## Background
A builder of gantry loaders and transfer machines buys its axis drives by framework tender. It needs a fan-cooled AC servo motor with a holding brake and absolute position feedback. The motor drives an axis directly, and often holds a load at standstill for minutes. Machines in the field must accept it without changes to brackets, cables or inverter.

## Goals
- Continuous torque of 65 N m at standstill and 50 N m at 3,000 rpm; 140 N m peak. Mechanically safe to 5,600 rpm.
- Hold at least 70 N m with all power off.
- Report absolute position after power-up over at least 3,000 turns.
- Carry 3,600 N radially at the middle of the shaft end and 720 N axially. Bearing life of at least 15,000 h at 3,000 rpm under that load.
- Fan and position sensor replaceable with the motor left on its machine.

## Constraints
- Mounting: 180 j6 spigot, 4 mm high; four 14 mm holes on a 215 mm circle. Plain shaft end 38 k6 x 80 mm with an M12 centre thread.
- Room: 600 mm behind the mounting face; from the shaft axis, 125 mm to each side and below, 190 mm above. At most 60 kg.
- Level lifting by hoist from two points, each good for 1,100 N.
- Supplies: inverter on 400 V mains, 50 A continuous and 100 A peak; 24 V DC; 230 V single phase.
- Existing cables end in an M58 power plug, a 17-pole M23 signal plug and a 6-pole M23 auxiliary plug.
- Dust and splashed coolant, IP54; ambient up to 40 °C.
- 1,500 motors a year. This is a premium product: reliability counts for more than price, but bids are compared on price too.

---

## Heat at standstill sets the layout
At 3,000 rpm, 50 N m is 15.7 kW. If I assume 93 % efficiency, about 1.2 kW must leave as heat. A smooth frame filling the allowed room has about 4 x 0.25 x 0.6 = 0.6 m² of side. In still air, at 10 W/m²K and 80 K, that sheds 480 W. So the fan has to do most of the work.

A fan on the motor shaft would stop exactly when the motor holds 65 N m. I use a separately fed 230 V fan instead. Mounted on the side, a 55 mm deep fan would reach 96 + 55 = 151 mm from the axis, beyond the 125 mm allowed. It therefore sits at the rear, inside a sheet shroud. It draws cool air through the grille and blows it forward through an 11.5 mm passage at the sides and under the housing. The price is warm air leaving towards the machine.

## Torque from a 170 mm stack
The stator bore is 114 mm. At 65 N m the gap carries 65 / (2π x 0.057² x 0.17) = 19 kPa, a loading that relies on the forced air. Each of the 36 slots has about 100 mm² for its winding. At 45 % fill, 15 turns get 3 mm² each. Two parallel paths share 42 A, which makes 7 A/mm².

Eight poles of 4 mm neodymium tiles sit on the rotor, with a running gap of 0.6 mm. With 36 slots and eight poles, cogging repeats every 5°, so the four rows of tiles are stepped by 1.25°.

At 5,600 rpm the tiles press outward with about 0.56 MPa. The 0.4 mm glass bandage then sees 0.56 x 56 / 0.4 = 78 MPa, of the several hundred that cured glass tape bears, so the magnets don't depend on their glue against this pull.

## A stator held by its fit alone
The stack is 0.34 mm larger than its 175 mm seat. Pins would need holes through the yoke, and the fit is meant to do without them. The loosest pair is 0.25 mm tight when cold. The aluminium housing outgrows the steel by 11.5e-6 x 175 x 98 = 0.20 mm at an estimated 118 °C, which leaves 0.05 mm. With the winding at its 155 °C limit, I estimate that 0.01 mm remains, worth 250 N m against the 140 N m peak. That has to be tested, also after long heating, since creep loosens the fit; if it slips, the stack needs pins.

## The brake goes beside the locating bearing
A brake at the rear would be the easier one to reach. But the aluminium frame outgrows the steel shaft by about 11.5e-6 x 300 x 90 = 0.31 mm over that distance, nearly all of the brake's 0.35 mm gap. I place it directly behind the front bearing, which locates the shaft.

Built straight into the front shield, its gap would be hidden. A steel cartridge holds bearing and brake as one unit on the rotor, so a picked shim sets the gap and a feeler gauge checks it in the open. The permanent-magnet brake holds 80 N m without current. Its hub is keyed to the shaft. Six M5 screws take the torque from its body into the cartridge, and eight more take it into the shield.

The cartridge has a cost. Over an 80 K rise, the aluminium bore opens by 0.11 mm round the 118 mm steel pilot. The hub screws must then hold it by friction: 8 x 6 kN x 0.15 = 7.2 kN, against a bearing load of about 4.5 kN. Braking adds 80 / 0.045 = 1.8 kN. Whether the remaining 0.9 kN covers the preload lost in hot aluminium has to be worked out.

## Bearings and shaft under 3,600 N
The load acts 78.5 mm in front of the 6310's middle, and the rear bearing lies 349 mm behind it. The front reaction is 3,600 x 427.5 / 349 = 4.4 kN, or 4.5 kN with the rotor's weight. With a dynamic rating of 68 kN, life is (68 / 4.5)³ million turns, about 19,000 h at 3,000 rpm. The rear 6306 floats, pushed by a wave spring with 300 N. Spring and axial load put up to about 1 kN on the 6310, under a quarter of its radial load, which hardly changes its life.

The C45 shaft is most stressed at the step from 40 mm, 12 mm behind the flange. Bending gives 30 MPa and peak torque 11 MPa in shear, together 36 MPa. Even with a notch factor of three, that stays well below the steel's bending fatigue strength of about 250 MPa.

## Sealing a fast shaft
A lip seal on the 40 mm seat would rub at 11.7 m/s at top speed and wear. A brass ring turning in a recess with 0.5 mm of radial gap doesn't touch. It is meant for splashes, and would not hold back a standing oil level. O-rings close the housing joints and the encoder cover.

## An encoder that doesn't fight the shaft
The encoder seats in a 1:10 taper in the shaft. With its body bolted rigidly, any run-out would load its bearings. A 0.3 mm spring-steel arm stops it from turning, but gives radially and axially. The encoder counts 4,096 turns.

## Processes for 1,500 a year
The housing is a 6063 extrusion: one profile gives the skin, the screw ports and the bore, and only the ends, the seat, the openings and an earth pad are machined. The two A356 shields are sand cast, because cored pockets and rooms would make a metal mould complicated; the walls of their rooms get 2° of draft. The encoder cover has a wall of roughly 2.5 to 3 mm, which suits die casting.

With 340 laminations of each kind per motor, 510,000 pairs a year justify a progressive die. The rotor lamination comes from the centre of the stator's. Shaft, cartridge and rings are turned. The shroud is laser-cut from 1.5 mm sheet, folded and welded, which needs no large press tool.

## Leads that stay apart
Three 10 mm² phase leads rise through a slot just behind the stack into the M58 connector. The brake's leads lie in a notch in the stator's back. The encoder's screened lead keeps to the rear shield. The winding sensor's wires go back from the rear winding head to the encoder, and on in that lead. The fan has its own M23 connector and cord. Housing and shroud each have an earth screw.

## Building it and getting back in
The hot housing is lowered over the wound stator, and the rear shield follows. The finished rotor, with brake and cartridge, goes in from the front. Then come the front shield, encoder, cover and power connector.

The shroud slides on from behind. Its 108 mm top opening passes the connectors, the outermost of which reaches 53 mm from the middle. A strap then ties the opening's front edges. For service, strap, eye and four screws come off and the shroud slides back, which frees the fan and gives access to the encoder's cover. This needs about 350 mm free behind the grille, or 880 mm behind the flange.

## Check against the brief
- **Torque and current:** to be tested. I estimate 69 N m at 42 A and 142 N m at 90 A. The peak has almost no margin, and the hot stator's grip must be tested with it. It isn't shown that the winding stays below 155 °C at 50 N m and 3,000 rpm, or at standstill, where one phase can carry 1.41 x 42 A and twice the heat. Airflow and temperatures must be calculated first.
- **5,600 rpm:** to be tested by overspeed. Brake and encoder are rated above it. The motor generates about 560 V there, so the inverter must weaken the field.
- **Holding torque:** 80 N m rated against 70; to be tested hot, since the brake's magnet weakens as it warms. The order must call for 70 N m hot, which it doesn't yet.
- **Absolute range:** met, 4,096 turns against 3,000.
- **Shaft loads and life:** life met by calculation, 19,000 h against 15,000. The hub screws' grip on the cartridge, hot and while braking, must still be worked out. A 6310 rated at 62 kN would give only 14,500 h, so the order calls for at least 68 kN. The life of the high-temperature grease is to be tested.
- **Mounting:** met, with four 14 mm holes on 215 mm and an M12 centre thread. The spigot is toleranced +14 and -11 µm, the limits of j6; js6 would reach 1.5 µm lower. The shaft end is drawn at 38.010 mm ± 8 µm, the limits of k6; a range from 0 would start 2 µm too low.
- **Supplies and plugs:** met in size and rating: 42 A of 50, 90 A of 100, 24 V brake, 230 V fan and all three plugs. Pin assignment and encoder protocol are still to be asked of the buyer.
- **Room:** met, 532 mm behind the flange with screw heads, 111 mm to the side with rivets, 109 mm below and 170 mm above.
- **Mass:** met, 52 kg against 60.
- **Lifting:** strength and level met by calculation. At 1,100 N the rear eye's cast lug sees about 20 MPa at its root, against a yield strength of 80 or more; a second M8 thread, with about 6 MPa in shear, sits at the front. In the middle, the lug would have only 9 mm of wall behind it and would cover the upper screw of the encoder's arm, so it stands 37 mm to one side. With the front thread in the middle, the motor would hang about 8° over. I put that thread 28 mm to the other side. From the parts' masses, the centre of mass lies about 220 mm behind the flange. There the line between the two points is 28 - 65 x 187 / 405 = -2 mm off the middle, which tilts the motor by about 1°.
- **IP54 and 40 °C:** to be tested, with the shroud's vibration.
- **Service on the machine:** missed where the space ends at 600 mm; met only where 880 mm is free behind the flange. The rear panel must be screwed on instead of welded, so that it comes off with the 55 mm deep fan within 532 + 55 = 587 mm. Reaching the encoder through the open end, slack in the fan's leads and the shroud's lost stiffness have to be worked out.
- **Volume:** the chosen processes suit it, but cycle times and capacity aren't worked out yet and must be.
- **Price:** not costed, which must be done before the bid.

The model that follows doesn't have the screwed-on rear panel yet, and that holds up its release.

design.py (build123d, millimetres) builds the pieces and their assembly, and ends with product, the parts list, where each made piece names the folder of its shop programs. Its other words: bodies: what moves as one, the first standing still; joins: how the copies of a body hold; joints: a tree, each at 0 in the pose drawn; stops: copies that meet at the end of a range; cables: drawn only; order: each copy with the way it comes from, and how far; show: about six seconds of the product at work; stands: false if it is held, hung or bolted down; mounted: what a wall, door or bench holds; in_place: wound, tied or threaded where it sits; yearly: how many are made in a year; spec: the ratings, loads, sizes and flows of such a product; drives: what moves each axis; tolerances: datums, sizes and fits that matter, by piece. Part 1 of 3:

FILE: design.py
"""Forced-ventilated synchronous servo motor, shaft height 100: 8 poles, 65 N m at stall, holding brake, absolute encoder.

The shaft lies along x, and the flange face is x = 0. Pieces round the shaft are built along their own z,
with their x across the motor and their y up. Names that end in _X are stations behind the flange face.
"""
import math

from build123d import *


# Outline and mounting face, IEC 60072 flange FF215
AXIS = 109
FRAME, CLIP = 192, 21
HALF = FRAME / 2
SPIGOT_D, SPIGOT_H = 180, 4
BOLT_CIRCLE, BOLT_HOLE = 215, 14
FLANGE_T = 12
LEAD_IN, EDGE_BREAK = 0.5, 0.4
CLEAR = {3: 3.4, 4: 4.5, 5: 5.5, 8: 9}  # clearance holes, ISO 273
PITCH = {3: 0.5, 4: 0.7, 5: 0.8, 6: 1, 8: 1.25, 12: 1.75, 50: 1.5}
CORE = {3: 2.5, 4: 3.3, 5: 4.2, 6: 5, 8: 6.8, 12: 10.2}  # tap drills
FIT, WIDE_FIT = 0.02, 0.1  # play of a close and of a wide register, taken off the spigot

# Front shield
HOUSING_X = 72
EAR_T = 11
POCKET_FLOOR, POCKET_R, POCKET_STOCK = 95.5, 4, 1.5
SEAT_CUTTER_D, SEAT_CUTTER_W, SEAT_CUTTER_AT = 80, 5, 135  # the seats take a washer ISO 7089 M12, 24 across
DISH_D, DISH_X = 171, 14
PADS, PAD_ARC, PAD_H = 3, 21, 1.2  # cast chucking pads on the dish's wall
HUB_D, HUB_X = 108, 10
NOSE_D, NOSE_X = 78, 7
HUB_SCREWS, HUB_CIRCLE, HUB_SEAT_D, HUB_SEAT_X = 8, 90, 11, 11.5
DRAFT, CAST_R = 2, 3
WEB = 7
ROOM_D = 176  # at the shields' joint faces
RIB_T, RIB_H, RIBS = 6, 10, 4
CARTRIDGE_X, INNER_HUB_D, HUB_END_X = 18, 134, 38  # floor, outside and end of the seat of the bearing cartridge
LIP_D = 73  # clears the lock nut
LIFT_X, LIFT_Y, LIFT_THREAD, LIFT_BOSS_W, LIFT_BOSS_R = 33, 28, 14, 20, 75  # front lifting thread M8, under the red cap; the line from it to the rear eye passes over the centre of mass
CAP_D, CAP_T = 21, 0.6

# Housing and its two joints
REAR_X = 368
HOUSING_L = REAR_X - HOUSING_X
REGISTER_D, REGISTER_L = 181, 6
CORD, GLAND_H, GLAND_L = 2, 1.55, 2.6  # O-rings and their glands
HOUSING_BORE, WALL = 172, 3  # as extruded
TUBE_D = 187  # the hollows begin outside the glands, so that the end faces back the O-rings all round
SOLID_HALF, PORT_R, HOLLOW_R = 43, 7.5, 1.5
SEAT_RELIEF_D, SEAT_RELIEF_L = 175.2, 4  # run-out for the hone at the stator's shoulder
TIE_THREAD = 21
SLOT_X, SLOT_L, SLOT_W, SLOT_R = 335, 26, 48, 8  # way for the power leads
EARTH_X, EARTH_Y = 290, 19  # M6, right through the wall
EARTH_PAD_W, EARTH_PAD_DEPTH = 13, 0.3  # milled bright under the lug, and masked against paint
THROUGH_WALL = 12
TOP_THREAD = 10.5

# Stator
STACK_X, STACK_L, LAMINATION = 152, 170, 0.5
LAMINATIONS = round(STACK_L / LAMINATION)
STACK_END = STACK_X + STACK_L
STATOR_D, STATOR_BORE = 175, 114
SHRINK = 0.34  # goes into the housing at 160 C; the loosest fit still carries the peak torque with the winding at its limit of 155 C
SLOTS, TOOTH, YOKE = 36, 5, 10.5
TURNS = 15  # to a coil; warm, 100 V per 1000 rpm, 69 N m at 42 A and 142 N m at 90 A
SLOT_MOUTH, TOOTH_TIP, SLOT_FILLET = 2.5, 1, 2.5
NOTCHES, NOTCH_W, NOTCH_DEPTH = 4, 6, 4  # they clock the stack on its mandrel; the top one takes the brake leads
LINER, LINER_PLAY, WEDGE, CUFF = 0.3, 0.1, 1.8, 6  # the cuff is the creepage path to the core, for 500 V
COIL_SPAN, COIL_R = 5, 6  # slots spanned by each of the 18 coils, and the radius of its bundle
HEAD_L, HEAD_IN, HEAD_OUT = 33, 59, 81
PHASE_X, PHASE_PITCH, PHASE_TOP, PHASE_D = 336, 13, 83, 6  # leads of 10 mm2
SENSOR_D, SENSOR_L, SENSOR_ANGLE, SENSOR_Z = 3, 12, 60, 9

# Rotor
POLES, ROWS, MAGNET_T, MAGNET_ARC, BOND = 8, 4, 4, 38, 0.05
ROW_STEP = 360 / math.lcm(SLOTS, POLES) / ROWS  # the rows share out one period of cogging
CORE_D, CORE_BORE, CORE_PRESS = 104, 45, 0.06
CORE_RIM, CORE_HUB, SPOKE, WINDOW_R = 8.5, 4.5, 4, 3
BANDAGE = 0.4  # leaves a running gap of 0.6
DISC_D, DISC_T, DISC_HUB_D, DISC_L = 104, 3, 56, 8
BALANCE_HOLES, BALANCE_CIRCLE, BALANCE_D = 16, 94, 4

# Shaft, with a plain end to DIN 748 and a centre thread to DIN 332
END_D, END_L, END_THREAD, CENTRE_D = 38.01, 80, 28, 16.5  # 38 k6, drawn in the middle of its range
FRONT_BEARING, FRONT_BEARING_X = (50, 110, 27), 25
REAR_BEARING, REAR_BEARING_X = (30, 72, 19), 378  # 6306
FRONT_SEAT, REAR_SEAT = FRONT_BEARING[0] + 0.008, REAR_BEARING[0] + 0.007  # in the middle of k5, for bearings with C3 clearance
REAR_CLIP = (28.6, 1.6, 1.5)  # DIN 471: groove diameter, groove width, ring thickness
NUT_THREAD, NUT_D, NUT_FACE_D, NUT_L = 50, 70, 61, 11  # DIN 981 KM 10
RELIEF_D, RELIEF_X, RELIEF_W = 47.7, 23, 3  # behind the nut's thread
COLLAR_D, NECK_D, SHAFT_END_X = 56, 38, 404
KEY_W, KEY_H, KEY_L, KEY_DEPTH, KEY_X = 14, 9, 40, 5.5, 80  # DIN 6885
TAPER_D, TAPER_L, TAPER_DEPTH, TAPER_THREAD = 9.25, 11, 13, 24  # encoder seat, 1:10, which runs out in a short plain bore
TAPER_END_D = TAPER_D - TAPER_L / 10
FLINGER_D, FLINGER_HUB_D, FLINGER_X, FLINGER_L, FLINGER_STEP = 64, 50, 6, 6, 1.5
FLINGER_SEAT, FLINGER_PRESS, FLINGER_GAP = 40, 0.07, 0.5
THREAD_X = FLINGER_X + FLINGER_L

# Bearing cartridge and brake
BRAKE_X = FRONT_BEARING_X + FRONT_BEARING[2]
CARTRIDGE_D, CARTRIDGE_FLANGE_D, CARTRIDGE_FLANGE_X, CARTRIDGE_RIM = 118, 146, 46, 2
SHOULDER_D, SHOULDER_H, CLAMP_GAP = 99, 1, 0.3  # the outer ring stands proud by the gap, so that the brake clamps it
BRAKE_D, BRAKE_L, BRAKE_BORE, BRAKE_GAP = 140, 41, 74, 0.35
BRAKE_SCREWS, BRAKE_CIRCLE, BRAKE_THREAD = 6, 128, 11.5
POLE_D, COIL_IN, COIL_OUT, COIL_L = 90, 102, 128, 24
ARMATURE_X, ARMATURE_T, LEAF_T = BRAKE_X + BRAKE_L + BRAKE_GAP, 8, 0.65
BRAKE_HUB_D, BRAKE_FLANGE_D, BRAKE_FLANGE_T, BRAKE_PIN_D, BRAKE_PIN_CIRCLE = 64, 112, 7, 8, 92
SHIM_D, SHIM_T = 62, 1  # DIN 988, picked from 0.5 to 1.5 in steps of 0.1 to give the brake's gap within 0.05
BRAKE_HUB_X = BRAKE_X + SHIM_T
COLLAR_X = ARMATURE_X + ARMATURE_T + LEAF_T + BRAKE_FLANGE_T

# Keyed plugs inside the motor: width and thickness
WIDE_PLUG, SMALL_PLUG, PLUG_L, PLUG_SUNK, PLUG_EXIT = (10, 6), (6, 5), 12, 5, 10
PLUG_GRIP = 0.06
BRAKE_PLUG_X, BRAKE_PLUG_R = 59, 72  # in front of the housing, where a finger reaches it
PLUG_X, PLUG_R, ENCODER_PLUG_ANGLE, SENSOR_PLUG_ANGLE = 442, 34, 34, 60  # on the encoder

# Rear shield, encoder and cover
REAR_L, REAR_WEB_Z = 40, 32
REAR_HUB_D, REAR_HUB_Z, SPRING_BORE = 86, 8, 62
SPRING_TURNS, SPRING_WAVES, SPRING_WIRE = 3, 5, (4.2, 0.75)  # 100 N/mm
SPRING_L, SPRING_FREE = 7, 10  # 300 N as fitted; 200 to 370 N over all tolerances, cold or warm
LUG_W, LUG_UNDER, LUG_END_X, LUG_SEAT_L = 22, 75, 450, 32  # the cast lug that takes the lifting eye
NICHE = 58  # the corner niches for the screws begin this far from the middle
COVER_BOSS_D, COVER_BOSS_H, COVER_PILOT_D, COVER_CIRCLE, COVER_THREAD = 142, 5, 114, 129, 7.5
COVER_X = REAR_X + REAR_L + COVER_BOSS_H
COVER_D, COVER_FLANGE, COVER_LIP, COVER_H, COVER_TOP_D, COVER_WALL = 140, 3.5, 4.5, 42, 102, 2.5
WAY_L, WAY_W, WAY_R, WAY_ANGLE = 28, 13, 49, 45  # window through which the plugs of encoder and sensor pass
ARM_T, ARM_BEND_R, ARM_IN, ARM_OUT, ARM_H = 0.3, 1.2, 60, 90, 7  # 180 N/mm across the shaft, 2 N/mm along it, 3500 N m/rad about it
ARM_LEG_SPAN, ARM_OUTER_W, ARM_INNER_W, ARM_TOE = 86, 24, 14, 4.5
ARM_FEET = (95, 16)  # two screws to a foot, so that it can't rock
ARM_SLOT_Z, ARM_SLOT_TRAVEL = 17, 3  # the inner legs' slots take up the scatter of the encoder's place
ARM_X = REAR_X + REAR_L
ENCODER_X, ENCODER_SCREW_X = 410, 432
ENCODER_D, ENCODER_L, ENCODER_FLANGE_L, ENCODER_PAD_SPAN, ENCODER_PAD, PAD_THREAD = 56, 40, 23, 60, 8, 6.5

# Shroud
SHEET, BEND_R, SHEET_BREAK = 1.52, 1.5, 0.3
SHROUD_X, SHROUD_END = 105, 528
SHROUD_W, SHROUD_TOP = 218, 105
PANEL_X = SHROUD_END - SHEET
SHROUD_L = PANEL_X - SHROUD_X
OPENING, LIP_H = 108, 8
TOP_X, TOP_W = 403, 120
TABS_X, TAB_L, TAB_W, END_TAB, TAB_PLAY = (441, 498), 10, 8, 16, 0.1
STRAP_X, STRAP_W, STRAP_L, STRAP_SPAN = 128, 17, 146, 131
FOAM_W, FOAM_T, FOAM_SUNK = 8, 11, 1
FEET_X = (135, 330)  # a spacer in each lower chamfer, where two folds stiffen the sheet
CLINCH_D = 4.2
SPACER_D, SPACER_PILOT, SPACER_SINK_D, SPACER_SINK = 18, 14, 10, 11
FRAME_CORNER, SHROUD_CORNER = ((width - CLIP) / math.sqrt(2) for width in (FRAME, SHROUD_W))
SPACER_L = SHROUD_CORNER - FRAME_CORNER
EYE_X, EYE_Y, EYE_TURN = 438, -37, -22
EYE_HOLE, EYE_SHANK = 10, 30  # the eye screws through top plate and bar into the rear shield
LIFTING_BAR, SHROUD_EARTH_Y = (25, 170, 7.94), -18  # the eye clamps it on the lug, so that it steadies the fan chamber; it carries the earth screw
BAR_Z = SHROUD_TOP - SHEET - LIFTING_BAR[2]

# Earth terminals, DIN 46234: thread, width, thickness, barrel
BIG_LUG, SMALL_LUG, LUG_L, WASHER_T = (6, 11, 1.1, 7), (4, 8, 0.8, 4.5), 14, 0.5

# Grille and fan
FAN_Z = 5
GRILLE_D, GRILLE_CENTRE, GRILLE_RINGS, GRILLE_BAR, GRILLE_SPOKES, GRILLE_SPOKE = 146, 66, 5, 2.5, 8, 4
FAN_SPAN, FAN_TURN = 162, 135
FAN_D, FAN_BORE, FAN_L, FAN_HUB, FAN_BLADES = 150, 142, 55, 70, 5
FAN_BOX_Z, FAN_BOX_W, FAN_CORD_D = 84, 24, 6.2

# Power connector, M58 x 2
POWER_X, POWER_BASE, POWER_SPAN, POWER_EAR, POWER_AXIS = 311, 88, 76, 7, 44
POWER_R, POWER_TOP, POWER_WALL, POWER_RIDGE = 32, 74, 4, 30
SEAM_AT, SEAM_ANGLE = (-33, POWER_TOP), 34
BAND_Z, BAND_H, WEB_AT, WEB_T, MARK_D, MARK_AT = 47, 13, -37, 3, 24, 31  # side bands, front webs and the round mark on the hood
HOOD_BOSS_D, HOOD_BOSS_Y, HOOD_BOSS_AT, HOOD_EAR, HOOD_THREAD = 15.5, 36, 43, 6, 12
SLEEVE_D, SLEEVE_BORE, SLEEVE_L = 58, 51, 21
SLEEVE_KEYS, SLEEVE_KEY = (220, 270, 320), (3, 5, 12)  # coding grooves in the mouth
SLEEVE_ROOT_D, SLEEVE_ROOT_L = 54, 2
PIN_D, PIN_R, PIN_TIP, PIN_TAIL = 8, 12.5, -62, -16
BRAKE_PIN_AT = (10.5, 11)
POWER_INSERT_L, M23_INSERT_L, PIN_COLLAR, PIN_COLLAR_L = 18, 8, 0.6, 2  # the insulators hold the contacts by their collars

# Signal and fan connectors, M23 x 1
SIGNAL_X, SIGNAL_Y = 388, 40
FAN_PLUG_X, FAN_PLUG_Y = 488, -42
M23_FLANGE, M23_SPAN, M23_EAR, M23_BODY, M23_H, M23_AXIS, M23_MOUTH, M23_D = 26, 19.8, 3, 23, 31, 19.5, 31, 23
M23_BAND = 7
M23_HOLE, M23_THREAD = 15, 6.5
GROMMET_HOLE, GROMMET_BORE, GROMMET_D, GROMMET_LIP = 11, 6, 14.5, 2  # tight on the fan's cord

# Plates and labels: length, height and the span of the rivets
PLATE_T, RIVET_D = 0.61, 2.5
RATING_PLATE, RATING_AT = (76, 47, 66, 28), (190, 23.5)
TYPE_PLATE, TYPE_AT, REAR_TYPE_AT = (75, 27, 65), (112, 41), (20, -82)
DRIVE_RIVET_L = 5
FILM, WARNING_SIDE, WARNING_AT, ARROW, ARROW_AT = 0.2, 27, (302, 11), (52, 18), (476, 48)

UP = (Align.CENTER, Align.CENTER, Align.MIN)
DOWN = (Align.CENTER, Align.CENTER, Align.MAX)
CUT = Mode.SUBTRACT


# ---------------------------------------------------------------- sketches and patterns

def polar(radius, angle):
    return radius * math.cos(math.radians(angle)), radius * math.sin(math.radians(angle))


def circle_of(diameter, count, start=0):
    return [polar(diameter / 2, start + 360 * k / count) for k in range(count)]


def square_of(span, across=None):
    return [(i * span / 2, j * (across or span) / 2) for i, j in ((1, 1), (-1, 1), (-1, -1), (1, -1))]


def lean(height, angle=DRAFT):
    return height * math.tan(math.radians(angle))


def outline(points, plane=Plane.XY):
    """A closed outline; a third number rounds its corner."""
    with BuildSketch(plane) as sketch:
        with BuildLine():
            Polyline(*[p[:2] for p in points], close=True)
        make_face()
        for p in points:
            if len(p) > 2:
                fillet(sketch.vertices().sort_by_distance((*p[:2], 0))[0], p[2])
    return sketch.sketch


def half_section(points):
    """Radius and height, to be revolved about z."""
    return outline(points, Plane.XZ)


def ring(outer, inner, z0, z1):
    return half_section([(inner / 2, z0), (outer / 2, z0), (outer / 2, z1), (inner / 2, z1)])


def octagon(half, top, bottom, clip):
    return [(half - clip, -bottom), (half, clip - bottom), (half, top - clip), (half - clip, top),
            (clip - half, top), (-half, top - clip), (-half, clip - bottom), (clip - half, -bottom)]


def drilled(thread, depth):
    """Depth of the full drill diameter under a thread of that depth."""
    return depth + 2.5 * PITCH[thread]


def blind_hole(d, depth):
    """Down from z = 0, with the point of a 140 degree drill."""
    return half_section([(0, 0), (d / 2, 0), (d / 2, -depth), (0, -depth - lean(d / 2, 20))])


def tapped_hole(thread, depth):
    """Down from z = 0: the thread at its major diameter, then the drilled hole."""
    r, bottom = CORE[thread] / 2, drilled(thread, depth)
    with BuildPart() as hole:
        revolve(half_section([(0, 0), (thread / 2, 0), (thread / 2, -depth), (r, -depth), (r, -bottom), (0, -bottom - lean(r, 20))]), Axis.Z)
    return hole.part


def on_top(z, across):
    """On the top face of a piece that is built along z."""
    return Location((across, HALF, z), (-90, 0, 0))


def on_chamfer(z, side, radius):
    """On a lower chamfer of a piece that is built along z, pointing outward."""
    way = Vector(side, -1, 0).normalized()
    return Location(Plane(way * radius + Vector(0, 0, z), x_dir=(0, 0, 1), z_dir=way))


def radially(z, radius, angle):
    """Pointing away from the axis of a piece that is built along z."""
    return Location(Plane((*polar(radius, angle), z), x_dir=(*polar(1, angle + 90), 0), z_dir=(*polar(1, angle), 0)))


FRAME_OUTLINE = octagon(HALF, HALF, HALF, CLIP)
CORNERS = circle_of(BOLT_CIRCLE, 4, 45)
HUB_HOLES = circle_of(HUB_CIRCLE, HUB_SCREWS)
BRAKE_HOLES = circle_of(BRAKE_CIRCLE, BRAKE_SCREWS)
COVER_HOLES = circle_of(COVER_CIRCLE, 4, 45)
JACK_HOLES = circle_of(COVER_CIRCLE, 2)
ARM_HOLES = square_of(*ARM_FEET)
ENCODER_PADS = [radially(ARM_X + ARM_SLOT_Z - ENCODER_X, ENCODER_PAD_SPAN / 2, angle) for angle in (90, 270)]
POWER_HOLES = [(POWER_X + x, y) for x, y in square_of(POWER_SPAN)]
SIGNAL_HOLES = [(SIGNAL_X + x, SIGNAL_Y + y) for x, y in square_of(M23_SPAN)]
FAN_PLUG_HOLES = [(FAN_PLUG_X + x, FAN_PLUG_Y + y) for x, y in square_of(M23_SPAN)]
FEET = [(x, side) for x in FEET_X for side in (-1, 1)]
STRAP_HOLES = [(STRAP_X, side * STRAP_SPAN / 2) for side in (-1, 1)]
FAN_HOLES = [(y, FAN_Z + z) for y, z in circle_of(FAN_SPAN, 2, FAN_TURN)]
RATING_RIVETS = [(RATING_AT[0] + x, RATING_AT[1] + z) for x, z in square_of(*RATING_PLATE[2:])]
TYPE_RIVETS = [(TYPE_AT[0] + x, TYPE_AT[1]) for x, _ in circle_of(TYPE_PLATE[2], 2)]
REAR_RIVETS = [(REAR_TYPE_AT[0] + y, REAR_TYPE_AT[1]) for y, _ in circle_of(TYPE_PLATE[2], 2)]
RIVET_HOLE = RIVET_D + 0.2


def joint_recess(d, length):
    """Wall of a register with its O-ring gland, as (radius, depth) from the joint face inward."""
    r, gland = d / 2, d / 2 + GLAND_H
    return [(gland + LEAD_IN, 0), (gland, LEAD_IN), (gland, GLAND_L), (r + 0.3, GLAND_L), (r, GLAND_L + 0.3), (r, length + 0.5)]


# ---------------------------------------------------------------- front shield

def front_dish(stock=0):
    """The cast hollow in the flange face, with the pads on its wall."""
    mouth, deep = -SPIGOT_H - stock, DISH_X + SPIGOT_H
    top, foot = DISH_D / 2 + lean(stock), DISH_D / 2 - lean(deep)
    with BuildPart() as pad:
        revolve(half_section([(top - PAD_H, mouth), (top + 2, mouth), (top + 2, DISH_X + 1), (foot - PAD_H - lean(1), DISH_X + 1)]), Axis.Z, PAD_ARC)
    with BuildPart() as dish:
        revolve(half_section([(0, mouth), (top, mouth), (foot, DISH_X, CAST_R), (HUB_D / 2 + 1, DISH_X, 1.5), (HUB_D / 2, HUB_X, 1),
                              (NOSE_D / 2 + 0.3, HUB_X, 1), (NOSE_D / 2 - lean(stock, 6), NOSE_X - stock), (0, NOSE_X - stock)]), Axis.Z)
        with PolarLocations(0, PADS, 90 - PAD_ARC / 2):
            add(pad.part, mode=CUT)
    return dish.part


def front_room(stock=0):
    """The cast room for the brake, with the bearing hub, its ribs and the boss of the lifting thread"""
    floor, mouth, hub_end = DISH_X + WEB, HOUSING_X + stock, HUB_END_X + stock
    with BuildPart() as room:
        revolve(half_section([(0, hub_end), (INNER_HUB_D / 2 - lean(stock), hub_end), (INNER_HUB_D / 2 + lean(HUB_END_X - floor), floor, CAST_R),
                              (ROOM_D / 2 - lean(HOUSING_X - floor), floor, CAST_R), (ROOM_D / 2 + lean(stock), mouth), (0, mouth)]), Axis.Z)
        with BuildSketch(Plane.XY.offset(floor - 1)):
            with PolarLocations((INNER_HUB_D + ROOM_D) / 4, RIBS, 45):
                Rectangle((ROOM_D - INNER_HUB_D) / 2 + 4, RIB_T)
        extrude(amount=RIB_H + 1, taper=DRAFT, mode=CUT)
        with BuildSketch(Plane.XY.offset(floor - 1)):
            with Locations((LIFT_Y, LIFT_BOSS_R + LIFT_BOSS_W / 2)):
                RectangleRounded(LIFT_BOSS_W, LIFT_BOSS_W, 6)
        extrude(amount=LIFT_X + 9 - floor, taper=DRAFT, mode=CUT)
    return room.part


def corner_pocket(reach=30):
    """The cored pocket behind one corner of the flange, pointing along x."""
    front, back = FLANGE_T + POCKET_STOCK, HOUSING_X - EAR_T - POCKET_STOCK
    with BuildPart() as pocket:
        extrude(outline([(POCKET_FLOOR, front, POCKET_R), (POCKET_FLOOR + reach, front), (POCKET_FLOOR + reach, back), (POCKET_FLOOR, back, POCKET_R)], Plane.XZ), 50, both=True)
    return pocket.part


def front_bore():
    """Flinger recess, room for the lock nut and seat of the cartridge, as (radius, z)."""
    recess, seat, lip_x = FLINGER_D / 2 + FLINGER_GAP, CARTRIDGE_D / 2, THREAD_X + FLINGER_GAP
    return [(recess + LEAD_IN, NOSE_X), (recess, NOSE_X + LEAD_IN), (recess, lip_x), (LIP_D / 2, lip_x), (LIP_D / 2, CARTRIDGE_X),
            (seat, CARTRIDGE_X), (seat, HUB_END_X - 1), (seat + 1, HUB_END_X)]


def dish_rim():
    """The chamfer between the spigot's end and the dish, which runs out over the pads."""
    r, depth = DISH_D / 2 + EDGE_BREAK, EDGE_BREAK + PAD_H + 0.5
    return half_section([(0, -SPIGOT_H), (r, -SPIGOT_H), (r - depth, depth - SPIGOT_H), (0, depth - SPIGOT_H)])


def make_front_shield():
    dish, room, pocket, lifting_thread = front_dish(), front_room(), corner_pocket(), tapped_hole(8, LIFT_THREAD)
    with BuildPart() as shield:
        extrude(outline(FRAME_OUTLINE), HOUSING_X)
        chamfer(shield.edges().group_by(Axis.Z)[0], EDGE_BREAK)
        revolve(half_section([(0, -SPIGOT_H), (SPIGOT_D / 2 - 1, -SPIGOT_H), (SPIGOT_D / 2, 1 - SPIGOT_H), (SPIGOT_D / 2, 0), (0, 0)]), Axis.Z)
        add(dish, mode=CUT)
        revolve(dish_rim(), Axis.Z, mode=CUT)
        add(room, mode=CUT)
        with PolarLocations(0, 4, 45):
            add(pocket, mode=CUT)
        # seats for the mounting bolts and for the shield's own screws
        for z in (FLANGE_T, HOUSING_X - EAR_T - SEAT_CUTTER_W):
            with BuildSketch(Plane.XY.offset(z)):
                with PolarLocations(SEAT_CUTTER_AT, 4, 45):
                    Circle(SEAT_CUTTER_D / 2)
            extrude(amount=SEAT_CUTTER_W, mode=CUT)
        revolve(half_section([(0, NOSE_X), *front_bore(), (0, HUB_END_X)]), Axis.Z, mode=CUT)
        recess = [(r, HOUSING_X - z) for r, z in joint_recess(REGISTER_D, REGISTER_L)]
        revolve(half_section([(0, HOUSING_X), *recess, (0, recess[-1][1])]), Axis.Z, mode=CUT)
        with Locations(*CORNERS):
            Cylinder(BOLT_HOLE / 2, FLANGE_T, align=UP, mode=CUT)
            Cone(BOLT_HOLE / 2 + EDGE_BREAK, BOLT_HOLE / 2, EDGE_BREAK, align=UP, mode=CUT)
            with Locations((0, 0, HOUSING_X)):
                Cylinder(CLEAR[8] / 2, EAR_T, align=DOWN, mode=CUT)
        with Locations(*HUB_HOLES):
            Cylinder(HUB_SEAT_D / 2, HUB_SEAT_X, align=UP, mode=CUT)
            Cylinder(CLEAR[5] / 2, CARTRIDGE_X, align=UP, mode=CUT)
        with Locations(on_top(LIFT_X, LIFT_Y)):
            add(lifting_thread, mode=CUT)
    return shield.part


# ---------------------------------------------------------------- housing

def housing_section():
    """The extruded profile: a tube in a square skin, with a screw port and two hollows in each corner"""
    inner = outline(octagon(*[HALF - WALL] * 3, CLIP - WALL * (2 - math.sqrt(2))))
    with BuildSketch() as hollows:
        add(inner)
        Circle(TUBE_D / 2, mode=CUT)
        Rectangle(2 * SOLID_HALF, FRAME, mode=CUT)
        Rectangle(FRAME, 2 * SOLID_HALF, mode=CUT)
        with PolarLocations(BOLT_CIRCLE / 2, 4, 45):
            Rectangle(CLIP * 2, WALL, mode=CUT)
            with Locations((PORT_R, 0)):
                SlotCenterToCenter(2 * PORT_R, 2 * PORT_R, mode=CUT)
        for_rounding = [v for v in hollows.vertices() if abs(math.dist((abs(v.X), abs(v.Y)), CORNERS[0]) - PORT_R) > 1e-3 or math.hypot(v.X, v.Y) < BOLT_CIRCLE / 2]
        fillet(for_rounding, HOLLOW_R)
    skin = outline(FRAME_OUTLINE)
    with BuildSketch() as section:
        add(skin)
        Circle(HOUSING_BORE / 2, mode=CUT)
        add(hollows.sketch, mode=CUT)
    return section.sketch


def make_housing():
    spigot, seat = (REGISTER_D - WIDE_FIT) / 2, STATOR_D / 2
    tie, top = tapped_hole(8, TIE_THREAD), tapped_hole(5, TOP_THREAD)
    with BuildPart() as rivet_hole:
        revolve(blind_hole(RIVET_D, DRIVE_RIVET_L + 1), Axis.Z)
    with BuildPart() as housing:
        extrude(housing_section(), HOUSING_L)
        for face, end, way in ((0, -REGISTER_L, 1), (HOUSING_L, HOUSING_L + REGISTER_L, -1)):
            revolve(half_section([(HOUSING_BORE / 2, face), (spigot, face), (spigot, end + way * LEAD_IN), (spigot - LEAD_IN, end), (HOUSING_BORE / 2, end)]), Axis.Z)
        # the stator's seat ends in a shoulder
        end, shoulder = HOUSING_L + REGISTER_L, STACK_X - HOUSING_X
        revolve(half_section([(0, shoulder), (seat, shoulder), (seat, end - LEAD_IN), (seat + LEAD_IN, end), (0, end)]), Axis.Z, mode=CUT)
        revolve(ring(SEAT_RELIEF_D, HOUSING_BORE, shoulder, shoulder + SEAT_RELIEF_L), Axis.Z, mode=CUT)
        with Locations(*[Location((x, y, 0), (180, 0, 0)) for x, y in CORNERS], *[Location((x, y, HOUSING_L)) for x, y in CORNERS]):
            add(tie, mode=CUT)
        with BuildSketch(Plane(on_top(SLOT_X - HOUSING_X, 0))):
            RectangleRounded(SLOT_W, SLOT_L, SLOT_R)
        extrude(amount=-20, mode=CUT)
        with Locations(*[on_top(x - HOUSING_X, y) for x, y in POWER_HOLES], *[on_chamfer(x - HOUSING_X, side, FRAME_CORNER) for x, side in FEET]):
            add(top, mode=CUT)
        with Locations(on_top(EARTH_X - HOUSING_X, EARTH_Y)):
            Cylinder(BIG_LUG[0] / 2, THROUGH_WALL, align=DOWN, mode=CUT)
        with BuildSketch(Plane(on_top(EARTH_X + LUG_L / 2 - HOUSING_X, EARTH_Y))):
            SlotCenterToCenter(LUG_L, EARTH_PAD_W, rotation=90)
        extrude(amount=-EARTH_PAD_DEPTH, mode=CUT)
        with Locations(*[Location((-HALF, z, x - HOUSING_X), (0, -90, 0)) for x, z in TYPE_RIVETS]):
            add(rivet_hole.part, mode=CUT)
    return housing.part


# ---------------------------------------------------------------- rear shield and encoder cover

REAR_SEAT_END = REAR_BEARING_X + REAR_BEARING[2] + SPRING_L - REAR_X


def rear_room(stock=0):
    """The cast room behind the winding, with the bearing hub and its ribs"""
    hub = REAR_HUB_Z - stock
    with BuildPart() as room:
        revolve(half_section([(0, -stock), (ROOM_D / 2 + lean(stock), -stock), (ROOM_D / 2 - lean(REAR_WEB_Z), REAR_WEB_Z, CAST_R),
                              (REAR_HUB_D / 2, REAR_WEB_Z, CAST_R), (REAR_HUB_D / 2 - lean(REAR_WEB_Z - hub), hub), (0, hub)]), Axis.Z)
        with BuildSketch(Plane.XY.offset(REAR_WEB_Z + 1)):
            with PolarLocations((REAR_HUB_D + ROOM_D) / 4, RIBS):
                Rectangle((ROOM_D - REAR_HUB_D) / 2 + 6, RIB_T)
        extrude(amount=-RIB_H - 1, taper=DRAFT, mode=CUT)
    return room.part


def rear_niche(stock=0):
    """One corner's niche for a screw, open to the rear"""
    corner, far = POCKET_FLOOR * math.sqrt(2) - NICHE, HALF + 20
    with BuildPart() as niche:
        extrude(outline([(NICHE, far), (NICHE, corner, 9), (corner, NICHE, 9), (far, NICHE), (far, far)], Plane.XY.offset(EAR_T + stock)), REAR_L, dir=(0, 0, 1), taper=-DRAFT)
    return niche.part


def cover_boss_foot():
    """The cover's seat grows out of the web with a fillet"""
    root = COVER_BOSS_D / 2 + lean(COVER_BOSS_H, 15)
    return [(0, REAR_L - 1), (root + CAST_R, REAR_L - 1), (root + CAST_R, REAR_L), (root, REAR_L, 2)]


def lifting_lug(top):
    """Reaches back under the shroud's top plate"""
    left, right = EYE_Y - LUG_W / 2, EYE_Y + LUG_W / 2
    with BuildPart() as lug:
        extrude(outline([(left, LUG_UNDER, CAST_R), (right, LUG_UNDER, CAST_R), (right, HALF + 9), (left, HALF + 9)], Plane.XY.offset(LUG_END_X - REAR_X)),
                LUG_END_X - ARM_X + 1, dir=(0, 0, -1), taper=-DRAFT)
        split(bisect_by=Plane.XZ.offset(-top), keep=Keep.TOP)
    return lug.part


def rear_bore():
    seat = REAR_BEARING[1] / 2
    return [(seat + 1, REAR_HUB_Z), (seat, REAR_HUB_Z + 1), (seat, REAR_SEAT_END), (SPRING_BORE / 2, REAR_SEAT_END), (SPRING_BORE / 2, REAR_L)]


def make_rear_shield():
    face = REAR_L + COVER_BOSS_H
    room, niche, lug = rear_room(), rear_niche(POCKET_STOCK), lifting_lug(HALF)
    cover_thread, plug_thread = tapped_hole(4, COVER_THREAD), tapped_hole(3, M23_THREAD)
    with BuildPart() as shield:
        extrude(outline(FRAME_OUTLINE), REAR_L)
        revolve(half_section([*cover_boss_foot(), (COVER_BOSS_D / 2, face), (0, face)]), Axis.Z)
        add(lug)
        # the lifting bar's seat, and the eye's thread right through the lug
        with Locations(on_top(EYE_X - REAR_X, EYE_Y)):
            Box(2 * LUG_W, LUG_SEAT_L, HALF - BAR_Z, align=DOWN, mode=CUT)
            Cylinder(8 / 2, HALF - LUG_UNDER + 2, align=DOWN, mode=CUT)
        add(room, mode=CUT)
        with PolarLocations(0, 4):
            add(niche, mode=CUT)
        recess = joint_recess(REGISTER_D, REGISTER_L)
        revolve(half_section([(0, 0), *recess, (0, recess[-1][1])]), Axis.Z, mode=CUT)
        revolve(half_section([(0, REAR_HUB_Z), *rear_bore(), (0, REAR_L)]), Axis.Z, mode=CUT)
        revolve(half_section([(0, face), *[(r, face - z) for r, z in joint_recess(COVER_PILOT_D, COVER_LIP)], (0, REAR_L)]), Axis.Z, mode=CUT)
        with Locations(*CORNERS):
            Cylinder(CLEAR[8] / 2, EAR_T, align=UP, mode=CUT)
            with Locations((0, 0, EAR_T)):
                Cylinder(BOLT_HOLE / 2 + 1, 2 * POCKET_STOCK, align=UP, mode=CUT)
        with Locations(*[(x, y, face) for x, y in COVER_HOLES]):
            add(cover_thread, mode=CUT)
        with Locations(*[(x, y, REAR_L) for x, y in ARM_HOLES]):
            Cylinder(3 / 2, REAR_L - REAR_WEB_Z + 1, align=DOWN, mode=CUT)
        with BuildSketch(Plane.XY.offset(REAR_L)):
            with PolarLocations(WAY_R, 1, WAY_ANGLE):
                SlotOverall(WAY_L, WAY_W, rotation=90)
        extrude(amount=REAR_WEB_Z - REAR_L - CAST_R, mode=CUT)
        with Locations(on_top(SIGNAL_X - REAR_X, SIGNAL_Y)):
            Cylinder(M23_HOLE / 2, 27, align=DOWN, mode=CUT)
        with Locations(*[on_top(x - REAR_X, y) for x, y in SIGNAL_HOLES]):
            add(plug_thread, mode=CUT)
    return shield.part


def cover_section(stock=0):
    """Lip, flange and cone of the encoder cover; stock lies on the faces that are turned"""
    pilot, top, inner = (COVER_PILOT_D - WIDE_FIT) / 2, COVER_TOP_D / 2, COVER_PILOT_D / 2 - COVER_WALL
    return [(0, COVER_H), (top, COVER_H, 8), (COVER_PILOT_D / 2, COVER_FLANGE, 1.5), (COVER_D / 2 - lean(COVER_FLANGE, 3), COVER_FLANGE, 1),
            (COVER_D / 2 + lean(stock, 3), -stock), (pilot + stock + lean(COVER_LIP * bool(stock), 3), -stock),
            *([(pilot + stock, -COVER_LIP - stock)] if stock else [(pilot, LEAD_IN - COVER_LIP), (pilot - LEAD_IN, -COVER_LIP)]),
            (inner + lean(stock, 4), -COVER_LIP - stock), (inner - lean(COVER_LIP + COVER_FLANGE, 4), COVER_FLANGE),
            (top - 2, COVER_H - COVER_WALL, 8 - COVER_WALL), (0, COVER_H - COVER_WALL)]


def make_encoder_cover():
    with BuildPart() as cover:
        revolve(half_section(cover_section()), Axis.Z)
        with Locations(*COVER_HOLES):
            Cylinder(CLEAR[4] / 2, COVER_FLANGE, align=UP, mode=CUT)
        # two of the cover's screws jack it out of its O-ring in these threads
        with Locations(*JACK_HOLES):
            Cylinder(4 / 2, COVER_FLANGE, align=UP, mode=CUT)
    return cover.part


# ---------------------------------------------------------------- stator

def slot_points(inset=0, start=TOOTH_TIP + 1):
    """One slot along x, between parallel teeth, from a depth of start to its round bottom"""
    half_pitch = math.pi / SLOTS
    near, far = STATOR_BORE / 2 + start, STATOR_D / 2 - YOKE - inset
    w0, w1 = (r * math.tan(half_pitch) - (TOOTH / 2 + inset) / math.cos(half_pitch) for r in (near, far))
    return [(near, -w0), (far, -w1, SLOT_FILLET - inset), (far, w1, SLOT_FILLET - inset), (near, w0)]


def open_slot_points():
    tip, mouth = STATOR_BORE / 2 + TOOTH_TIP, STATOR_BORE / 2 - 1
    return [(mouth, -SLOT_MOUTH / 2), (tip, -SLOT_MOUTH / 2), *slot_points(), (tip, SLOT_MOUTH / 2), (mouth, SLOT_MOUTH / 2)]


def notch_points():
    floor = STATOR_D / 2 - NOTCH_DEPTH
    return [(floor, -NOTCH_W / 2, 1), (STATOR_D / 2 + 1, -NOTCH_W / 2), (STATOR_D / 2 + 1, NOTCH_W / 2), (floor, NOTCH_W / 2, 1)]


def make_stator_lamination():
    slot, notch = outline(open_slot_points()), outline(notch_points())
    with BuildPart() as lamination:
        with BuildSketch():
            Circle((STATOR_D + SHRINK) / 2)
            Circle(STATOR_BORE / 2, mode=CUT)
            with PolarLocations(0, SLOTS, 180 / SLOTS):
                add(slot, mode=CUT)
            with PolarLocations(0, NOTCHES):
                add(notch, mode=CUT)
        extrude(amount=LAMINATION)
    return lamination.part


def make_slot_insulation():
    """36 separate liners and their wedges, drawn as one piece with a ring on the stack's front face"""
    liner = outline(slot_points(LINER_PLAY, TOOTH_TIP + 1 + LINER_PLAY))
    copper = outline(slot_points(LINER_PLAY + LINER, TOOTH_TIP + WEDGE))
    with BuildPart() as insulation:
        with BuildSketch(Plane.XY.offset(-CUFF)):
            with PolarLocations(0, SLOTS, 180 / SLOTS):
                add(liner)
        extrude(amount=STACK_L + 2 * CUFF)
        revolve(ring(STATOR_D - 2 * YOKE + 3, STATOR_BORE + 1, -LINER, 0), Axis.Z)
        with BuildSketch(Plane.XY.offset(-CUFF)):
            with PolarLocations(0, SLOTS, 180 / SLOTS):
                add(copper)
        extrude(amount=STACK_L + 2 * CUFF, mode=CUT)
    return insulation.part


def winding_head():
    """The end turns of 18 lapped coils, laced into a ring, rising from z = 7"""
    span, middle, foot = COIL_SPAN * 360 / SLOTS, (HEAD_IN + HEAD_OUT) / 2, CUFF + 1
    with BuildPart() as turn:
        with BuildLine() as path:
            ThreePointArc((*polar(middle - 2, -span / 2), foot + 7), (middle, 0, HEAD_L - COIL_R), (*polar(middle + 2, span / 2), foot + 7))
        with BuildSketch(Plane(path.line @ 0, z_dir=path.line % 0)):
            Circle(COIL_R)
        sweep(path=path.line)
    with BuildPart() as head:
        revolve(half_section([(HEAD_IN, foot), (HEAD_OUT, foot), (HEAD_OUT, foot + 15, 2), (HEAD_IN, foot + 15, 2)]), Axis.Z)
        with PolarLocations(0, SLOTS // 2):
            add(turn.part)
    return head.part


def make_winding():
    """Three phases in star, with their sleeved ends at the top of the rear head; the wires fill 45% of what is drawn solid"""
    head, copper = winding_head(), outline(slot_points(LINER_PLAY + LINER, TOOTH_TIP + WEDGE))
    with BuildPart() as winding:
        with BuildSketch(Plane.XY.offset(-CUFF - 2)):
            with PolarLocations(0, SLOTS, 180 / SLOTS):
                add(copper)
        extrude(amount=STACK_L + 2 * CUFF + 4)
        with Locations(Location((0, 0, 0), (180, 0, 0)), Location((0, 0, STACK_L))):
            add(head)
        with Locations(*[Location((k * PHASE_PITCH, PHASE_TOP, PHASE_X - STACK_X), (-90, 0, 0)) for k in (-1, 0, 1)]):
            Cylinder(PHASE_D / 2, 6, align=DOWN)
        with Locations((*polar(HEAD_OUT + 0.5, SENSOR_ANGLE), STACK_L + SENSOR_Z)):
            Cylinder(SENSOR_D / 2 + BOND, HEAD_L, align=UP, mode=CUT)
    return winding.part


def make_temperature_sensor():
    with BuildPart() as sensor:
        Cylinder(SENSOR_D / 2, SENSOR_L, align=UP)
    return sensor.part


# ---------------------------------------------------------------- rotor

def shaft_profile():
    """The outside from the drive end back, as (radius, z), without the two grooves."""
    steps = [(END_D, -END_L), (FLINGER_SEAT, 0), (NUT_THREAD, THREAD_X), (COLLAR_D, COLLAR_X), (CORE_BORE + CORE_PRESS, STACK_X - DISC_L),
             (NECK_D, STACK_END + DISC_L + 2), (REAR_SEAT, REAR_BEARING_X), (0, SHAFT_END_X)]
    points = [(END_D / 2 - 1, -END_L), (END_D / 2, 1 - END_L)]
    for (d0, _), (d1, z) in zip(steps, steps[1:]):
        if d1 == NUT_THREAD:
            points += [(d0 / 2, z), (RELIEF_D / 2, z), (d1 / 2, z + (d1 - RELIEF_D) / 2), (d1 / 2, RELIEF_X + 1), (FRONT_SEAT / 2, RELIEF_X + 2)]
        elif d1 > d0:
            points += [(points[-1][0], z), (d1 / 2 - LEAD_IN, z), (d1 / 2, z + LEAD_IN)]
        else:
            points += [(d0 / 2, z - LEAD_IN), (d0 / 2 - LEAD_IN, z), (d1 / 2, z)]
    return points[:-1]


GROOVES = [(RELIEF_D, RELIEF_X, RELIEF_W), (REAR_CLIP[0], REAR_BEARING_X + REAR_BEARING[2], REAR_CLIP[1])]
CENTRE_L = (CENTRE_D - CORE[12]) / 2 / math.tan(math.radians(30))


def make_shaft():
    end_thread, encoder_thread = tapped_hole(12, END_THREAD), tapped_hole(5, TAPER_THREAD)
    with BuildPart() as shaft:
        revolve(half_section([(0, -END_L), *shaft_profile(), (0, SHAFT_END_X)]), Axis.Z)
        for d, z, width in GROOVES:
            revolve(ring(COLLAR_D, d, z, z + width), Axis.Z, mode=CUT)
        with Locations(Location((0, 0, -END_L), (180, 0, 0))):
            add(end_thread, mode=CUT)
        revolve(half_section([(0, -END_L), (CENTRE_D / 2, -END_L), (CORE[12] / 2, CENTRE_L - END_L), (0, CENTRE_L - END_L)]), Axis.Z, mode=CUT)
        with Locations((0, 0, SHAFT_END_X)):
            add(encoder_thread, mode=CUT)
        revolve(half_section([(0, SHAFT_END_X), (TAPER_D / 2, SHAFT_END_X), (TAPER_END_D / 2, SHAFT_END_X - TAPER_L),
                              (TAPER_END_D / 2, SHAFT_END_X - TAPER_DEPTH), (0, SHAFT_END_X - TAPER_DEPTH)]), Axis.Z, mode=CUT)
        with BuildSketch(Plane((0, FRONT_BEARING[0] / 2 - KEY_DEPTH, KEY_X), x_dir=(0, 0, 1), z_dir=(0, 1, 0))):
            SlotOverall(KEY_L, KEY_W)
        extrude(amount=KEY_H, mode=CUT)
    return shaft.part


def rotor_window():
    """One of the windows that trim the inertia, along x"""
    with BuildSketch() as window:
        Circle(CORE_D / 2 - CORE_RIM)
        Circle(CORE_BORE / 2 + CORE_HUB, mode=CUT)
        apex = SPOKE / 2 / math.sin(math.pi / POLES)
        x, y = polar(CORE_D, 180 / POLES)
        Polygon((apex, 0), (apex + x, -y), (apex + x, y), align=None, mode=Mode.INTERSECT)
        fillet(window.vertices(), WINDOW_R)
    return window.sketch


def make_rotor_lamination():
    window = rotor_window()
    with BuildPart() as lamination:
        with BuildSketch():
            Circle(CORE_D / 2)
            Circle(CORE_BORE / 2, mode=CUT)
            with PolarLocations(0, POLES):
                add(window, mode=CUT)
        extrude(amount=LAMINATION)
    return lamination.part


def make_magnet():
    with BuildPart() as magnet:
        revolve(ring(CORE_D + 2 * MAGNET_T, CORE_D + 2 * BOND, BOND, STACK_L / ROWS - BOND), Axis.Z, MAGNET_ARC)
    return magnet.part


def make_bandage():
    with BuildPart() as bandage:
        revolve(ring(CORE_D + 2 * (MAGNET_T + BANDAGE), CORE_D + 2 * MAGNET_T, 0, STACK_L), Axis.Z)
    return bandage.part


def make_balancing_disc():
    bore = CORE_BORE / 2
    with BuildPart() as disc:
        revolve(half_section([(bore + LEAD_IN, 0), (DISC_D / 2, 0), (DISC_D / 2, DISC_T), (DISC_HUB_D / 2, DISC_T), (DISC_HUB_D / 2, DISC_L),
                              (bore + LEAD_IN, DISC_L), (bore, DISC_L - LEAD_IN), (bore, LEAD_IN)]), Axis.Z)
        with PolarLocations(BALANCE_CIRCLE / 2, BALANCE_HOLES):
            Cylinder(BALANCE_D / 2, DISC_T, align=UP, mode=CUT)
    return disc.part

def make_flinger():
    """The brass ring that turns in the front shield's recess and seals by its gap."""
    bore = (FLINGER_SEAT - FLINGER_PRESS) / 2
    with BuildPart() as flinger:
        revolve(half_section([(bore + LEAD_IN, 0), (FLINGER_HUB_D / 2 - LEAD_IN, 0), (FLINGER_HUB_D / 2, LEAD_IN), (FLINGER_HUB_D / 2, FLINGER_STEP),
                              (FLINGER_D / 2 - LEAD_IN, FLINGER_STEP), (FLINGER_D / 2, FLINGER_STEP + LEAD_IN), (FLINGER_D / 2, FLINGER_L),
                              (bore + LEAD_IN, FLINGER_L), (bore, FLINGER_L - LEAD_IN), (bore, LEAD_IN)]), Axis.Z)
    return flinger.part


def make_key():
    with BuildPart() as key:
        with BuildSketch():
            SlotOverall(KEY_L, KEY_W)
        extrude(amount=KEY_H)
    return key.part


# ---------------------------------------------------------------- bearings

def raceway(bore, outside, width):
    """Pitch radius and ball radius of a deep-groove bearing."""
    return (bore + outside) / 4, 0.15 * (outside - bore)


def make_inner_ring(bore, outside, width):
    """Drawn in one with its balls and cage"""
    pitch, ball = raceway(bore, outside, width)
    with BuildPart() as inner:
        revolve(half_section([(bore / 2, 0, 1), (pitch - 0.6 * ball, 0), (pitch - 0.6 * ball, width), (bore / 2, width, 1)]), Axis.Z)
        revolve(ring(2 * pitch + 3, 2 * pitch - 3, width / 2 - 0.6, width / 2 + 0.6), Axis.Z)
        with Locations((0, 0, width / 2)):
            with PolarLocations(pitch, 8):
                Sphere(ball, rotation=(0, 0, 90))
    return inner.part


def make_outer_ring(bore, outside, width):
    """With its raceway and two shields."""
    pitch, ball = raceway(bore, outside, width)
    land, shield = pitch + 0.75 * ball, pitch - 0.6 * ball + 0.04
    with BuildPart() as outer:
        revolve(half_section([(outside / 2, 0, 1), (outside / 2, width, 1), (land, width), (land, width - 0.5), (shield, width - 0.5), (shield, width - 1.3),
                              (land, width - 1.3), (land, 1.3), (shield, 1.3), (shield, 0.5), (land, 0.5), (land, 0)]), Axis.Z)
        with Locations((0, 0, width / 2)):
            Torus(pitch, ball + 0.04, mode=CUT)
    return outer.part


def make_retaining_ring(groove, _, thickness):
    """DIN 471, in its groove."""
    r, band = groove / 2, groove / 9
    with BuildPart() as clip:
        with BuildSketch():
            with Locations((-band / 5, 0)):
                Circle(r + 0.8 * band)
            with PolarLocations(r + 0.7 * band, 2, -11, 44):
                Circle(0.7 * band)
                Circle(1, mode=CUT)
            Circle(r, mode=CUT)
            with Locations((r, 0)):
                Rectangle(4 * band, 1.5, mode=CUT)
        extrude(amount=thickness)
    return clip.part


def make_wave_spring():
    """Wound crest to crest; its turns are drawn as closed rings at the fitted height, 0.2 into bearing and shield"""
    (width, thickness), press, touch, steps = SPRING_WIRE, 0.2, 0.05, 8
    pitch = (SPRING_L + 2 * press - touch) / SPRING_TURNS
    with BuildPart() as wave:
        for k in range(steps + 1):
            z = (pitch + touch - thickness) * (1 - math.cos(2 * math.pi * k / steps)) / 2 - press
            with BuildSketch(Plane.XZ.rotated((0, 0, 360 / SPRING_WAVES * k / steps))):
                with Locations(((REAR_BEARING[1] + SPRING_BORE) / 4, z + thickness / 2)):
                    Rectangle(width, thickness)
        loft(ruled=True)
    with BuildPart() as spring:
        for turn in range(SPRING_TURNS):
            with Locations((0, 0, turn * pitch)):
                with PolarLocations(0, SPRING_WAVES, turn * 180 / SPRING_WAVES):
                    add(wave.part)
    return spring.part


def make_lock_nut():
    """DIN 981, its bevelled face toward the bearing."""
    with BuildPart() as nut:
        revolve(half_section([(NUT_THREAD / 2, 0), (NUT_D / 2, 0), (NUT_D / 2, NUT_L - lean((NUT_D - NUT_FACE_D) / 2, 30)), (NUT_FACE_D / 2, NUT_L), (NUT_THREAD / 2, NUT_L)]), Axis.Z)
        with PolarLocations(NUT_D / 2, 4):
            Box(5, 6, NUT_L, align=UP, mode=CUT)
    return nut.part


def cartridge_outside():
    """From the front face to the rim, as (radius, z)."""
    pilot, flange, end = (CARTRIDGE_D - FIT) / 2, CARTRIDGE_FLANGE_D / 2, BRAKE_X + CARTRIDGE_RIM
    return [(r, x - CARTRIDGE_X) for r, x in [(pilot - 1, CARTRIDGE_X), (pilot, CARTRIDGE_X + 1), (pilot, CARTRIDGE_FLANGE_X), (flange, CARTRIDGE_FLANGE_X), (flange, end)]]


def cartridge_inside():
    """From the rim to the front face: the brake's register, the bearing's seat and shoulder, and the lip."""
    register, seat, floor, lip, end = (BRAKE_D + 2 * FIT) / 2, FRONT_BEARING[1] / 2, BRAKE_X - CLAMP_GAP, FRONT_BEARING_X - SHOULDER_H, BRAKE_X + CARTRIDGE_RIM
    return [(r, x - CARTRIDGE_X) for r, x in [(register + LEAD_IN, end), (register, end - LEAD_IN), (register, floor), (seat + LEAD_IN, floor), (seat, floor - LEAD_IN),
                                             (seat, FRONT_BEARING_X), (SHOULDER_D / 2, FRONT_BEARING_X), (SHOULDER_D / 2, lip), (LIP_D / 2, lip), (LIP_D / 2, CARTRIDGE_X)]]


def make_bearing_cartridge():
    """Holds the locating bearing and the brake as one unit on the rotor, so that the brake's gap is gauged in the open; the hub screws draw it into the shield"""
    with BuildPart() as cartridge:
        revolve(half_section(cartridge_outside() + cartridge_inside()), Axis.Z)
        with Locations(*HUB_HOLES):
            Cylinder(5 / 2, FRONT_BEARING_X - CARTRIDGE_X, align=UP, mode=CUT)
        with Locations(*[(x, y, CARTRIDGE_FLANGE_X - CARTRIDGE_X) for x, y in BRAKE_HOLES]):
            Cylinder(CLEAR[5] / 2, BRAKE_X - CARTRIDGE_FLANGE_X, align=UP, mode=CUT)
    return cartridge.part


# ---------------------------------------------------------------- plugs

def make_plug(width, thickness):
    """Goes in along -z; one corner is cut off as its key, and the lead leaves by a broad side"""
    x, y = width / 2, thickness / 2
    with BuildPart() as plug:
        extrude(outline([(-x, -y), (x, -y), (x, y - 1.5), (x - 1.5, y), (-x, y)]), PLUG_L)
    return plug.part


def make_socket(width, thickness, foot):
    """Its floor is z = 0"""
    plug = make_plug(width - PLUG_GRIP, thickness - PLUG_GRIP)
    with BuildPart() as socket:
        with Locations((0, 0, -foot)):
            Box(width + 3, thickness + 3, foot + PLUG_SUNK, align=UP)
        add(plug, mode=CUT)
    return socket.part


# ---------------------------------------------------------------- brake

def make_brake_body():
    thread, socket = tapped_hole(5, BRAKE_THREAD), make_socket(*SMALL_PLUG, BRAKE_PLUG_R - BRAKE_D / 2 + 1)
    with BuildPart() as body:
        revolve(half_section([(BRAKE_BORE / 2 + LEAD_IN, 0), (BRAKE_D / 2 - LEAD_IN, 0), (BRAKE_D / 2, LEAD_IN), (BRAKE_D / 2, BRAKE_L), (COIL_OUT / 2, BRAKE_L),
                              (COIL_OUT / 2, BRAKE_L - COIL_L), (COIL_IN / 2, BRAKE_L - COIL_L), (COIL_IN / 2, BRAKE_L), (POLE_D / 2, BRAKE_L),
                              (POLE_D / 2, BRAKE_L - COIL_L + 3), (BRAKE_BORE / 2, BRAKE_L - COIL_L), (BRAKE_BORE / 2, LEAD_IN)]), Axis.Z)
        with Locations(*[Location((x, y, 0), (180, 0, 0)) for x, y in BRAKE_HOLES]):
            add(thread, mode=CUT)
        with Locations(radially(BRAKE_PLUG_X - BRAKE_X, BRAKE_PLUG_R, 90)):
            add(socket)
    return body.part


def make_brake_coil():
    with BuildPart() as coil:
        revolve(ring(COIL_OUT - 2 * BOND, COIL_IN + 2 * BOND, 0, COIL_L - 2), Axis.Z)
    return coil.part


def make_brake_armature():
    """The leaf spring is riveted to it and to the hub in turn"""
    with BuildPart() as armature:
        revolve(ring(BRAKE_D - 2, BRAKE_HUB_D + 0.1, 0, ARMATURE_T), Axis.Z)
        with Locations((0, 0, ARMATURE_T)):
            with PolarLocations(BRAKE_PIN_CIRCLE / 2, 3):
                Cylinder(BRAKE_PIN_D / 2 - 0.05, 6, align=UP)
    return armature.part


def make_brake_spring():
    with BuildPart() as spring:
        revolve(ring(BRAKE_FLANGE_D - 2, BRAKE_PIN_CIRCLE - 18, 0, LEAF_T), Axis.Z)
        with PolarLocations(BRAKE_PIN_CIRCLE / 2, 3):
            Cylinder(BRAKE_PIN_D / 2, LEAF_T, align=UP, mode=CUT)
    return spring.part


def make_brake_hub():
    """The lock nut clamps it, with the shim and the bearing's inner ring, against the shaft's collar."""
    bore, length = FRONT_SEAT / 2, COLLAR_X - BRAKE_HUB_X
    flange = length - BRAKE_FLANGE_T
    with BuildPart() as hub:
        revolve(half_section([(bore + LEAD_IN, 0), (BRAKE_HUB_D / 2, 0), (BRAKE_HUB_D / 2, flange), (BRAKE_FLANGE_D / 2, flange),
                              (BRAKE_FLANGE_D / 2, length), (bore + LEAD_IN, length), (bore, length - LEAD_IN), (bore, LEAD_IN)]), Axis.Z)
        with Locations((0, bore - KEY_DEPTH + KEY_H + 0.3)):
            Box(KEY_W, KEY_H, length, align=(Align.CENTER, Align.MAX, Align.MIN), mode=CUT)
        with PolarLocations(BRAKE_PIN_CIRCLE / 2, 3):
            Cylinder(BRAKE_PIN_D / 2, length, align=UP, mode=CUT)
    return hub.part


def make_brake_shim():
    with BuildPart() as shim:
        revolve(ring(SHIM_D, FRONT_BEARING[0] + 0.2, 0, SHIM_T), Axis.Z)
    return shim.part


# ---------------------------------------------------------------- encoder

def make_encoder_body():
    """Flange with two pads for the torque arm, and the well in which the code disc turns."""
    r, thread = ENCODER_D / 2, tapped_hole(3, PAD_THREAD)
    with BuildPart() as body:
        revolve(half_section([(6.03, 0), (r, 0), (r, ENCODER_FLANGE_L), (r - 3, ENCODER_FLANGE_L), (r - 3, ENCODER_FLANGE_L - 5), (6.03, ENCODER_FLANGE_L - 5)]), Axis.Z)
        with Locations(*ENCODER_PADS):
            Box(ENCODER_PAD, ENCODER_PAD, 4, align=DOWN)
            add(thread, mode=CUT)
    return body.part


def make_encoder_shaft():
    """Hollow taper shaft with the code disc."""
    mouth, disc, end = SHAFT_END_X - ENCODER_X, ENCODER_FLANGE_L - 5, ENCODER_SCREW_X - ENCODER_X
    with BuildPart() as shaft:
        revolve(half_section([(2.65, mouth - 10), (TAPER_D / 2 - 0.5, mouth - 10), (TAPER_D / 2 + 0.1, mouth + 2), (8, mouth + 2), (8, -0.05), (6, -0.05), (6, disc + 0.05),
                              (10, disc + 0.05), (10, disc + 2), (23, disc + 2), (23, disc + 3.5), (6, disc + 3.5), (6, end), (2.65, end)]), Axis.Z)
    return shaft.part


def make_encoder_board():
    """Scanning board with the opto chip, the revolution counter and the interface."""
    with BuildPart() as board:
        revolve(ring(ENCODER_D - 3, 15, 0, 1.6), Axis.Z)
        with Locations((0, 0, 1.6)):
            with PolarLocations(16.5, 3, 30):
                Box(10, 12, 2, align=UP)
    return board.part


def make_encoder_cap():
    """With the sockets of the signal lead and of the temperature sensor, whose two wires go on in that lead."""
    r, length = ENCODER_D / 2, ENCODER_L - ENCODER_FLANGE_L
    sockets = [(make_socket(*size, PLUG_R - r + 1.4), angle) for size, angle in ((WIDE_PLUG, ENCODER_PLUG_ANGLE), (SMALL_PLUG, SENSOR_PLUG_ANGLE))]
    with BuildPart() as cap:
        revolve(half_section([(r - 1.5, 0), (r, 0), (r, length, 2), (5, length), (5, length - 1.5), (r - 1.5, length - 1.5)]), Axis.Z)
        for socket, angle in sockets:
            with Locations(radially(PLUG_X - ENCODER_X - ENCODER_FLANGE_L, PLUG_R, angle)):
                add(socket)
    return cap.part


ARM_BEND = ARM_BEND_R + ARM_T
ARM_INNER_ROOT, ARM_OUTER_ROOT = ENCODER_PAD_SPAN / 2 + ARM_BEND, ARM_LEG_SPAN / 2 - ARM_BEND  # where the legs' bends leave the ring
ARM_INNER_END = ARM_SLOT_Z + ARM_SLOT_TRAVEL / 2 + ARM_TOE


def arm_ring():
    """The flat part, notched beside the inner legs' bends."""
    with BuildSketch() as flat:
        Circle(ARM_OUT / 2)
        Rectangle(2 * ARM_OUTER_ROOT, ARM_OUT, mode=Mode.INTERSECT)
        Rectangle(2 * ARM_OUTER_ROOT, ARM_OUTER_W)
        Circle(ARM_IN / 2, mode=CUT)
        RectangleRounded(ARM_INNER_W + 4, 2 * ARM_INNER_ROOT + 2, 0.9, mode=CUT)
        with PolarLocations(ARM_INNER_ROOT + 1, 2, 90):
            Rectangle(2, ARM_INNER_W)
    return flat.sketch
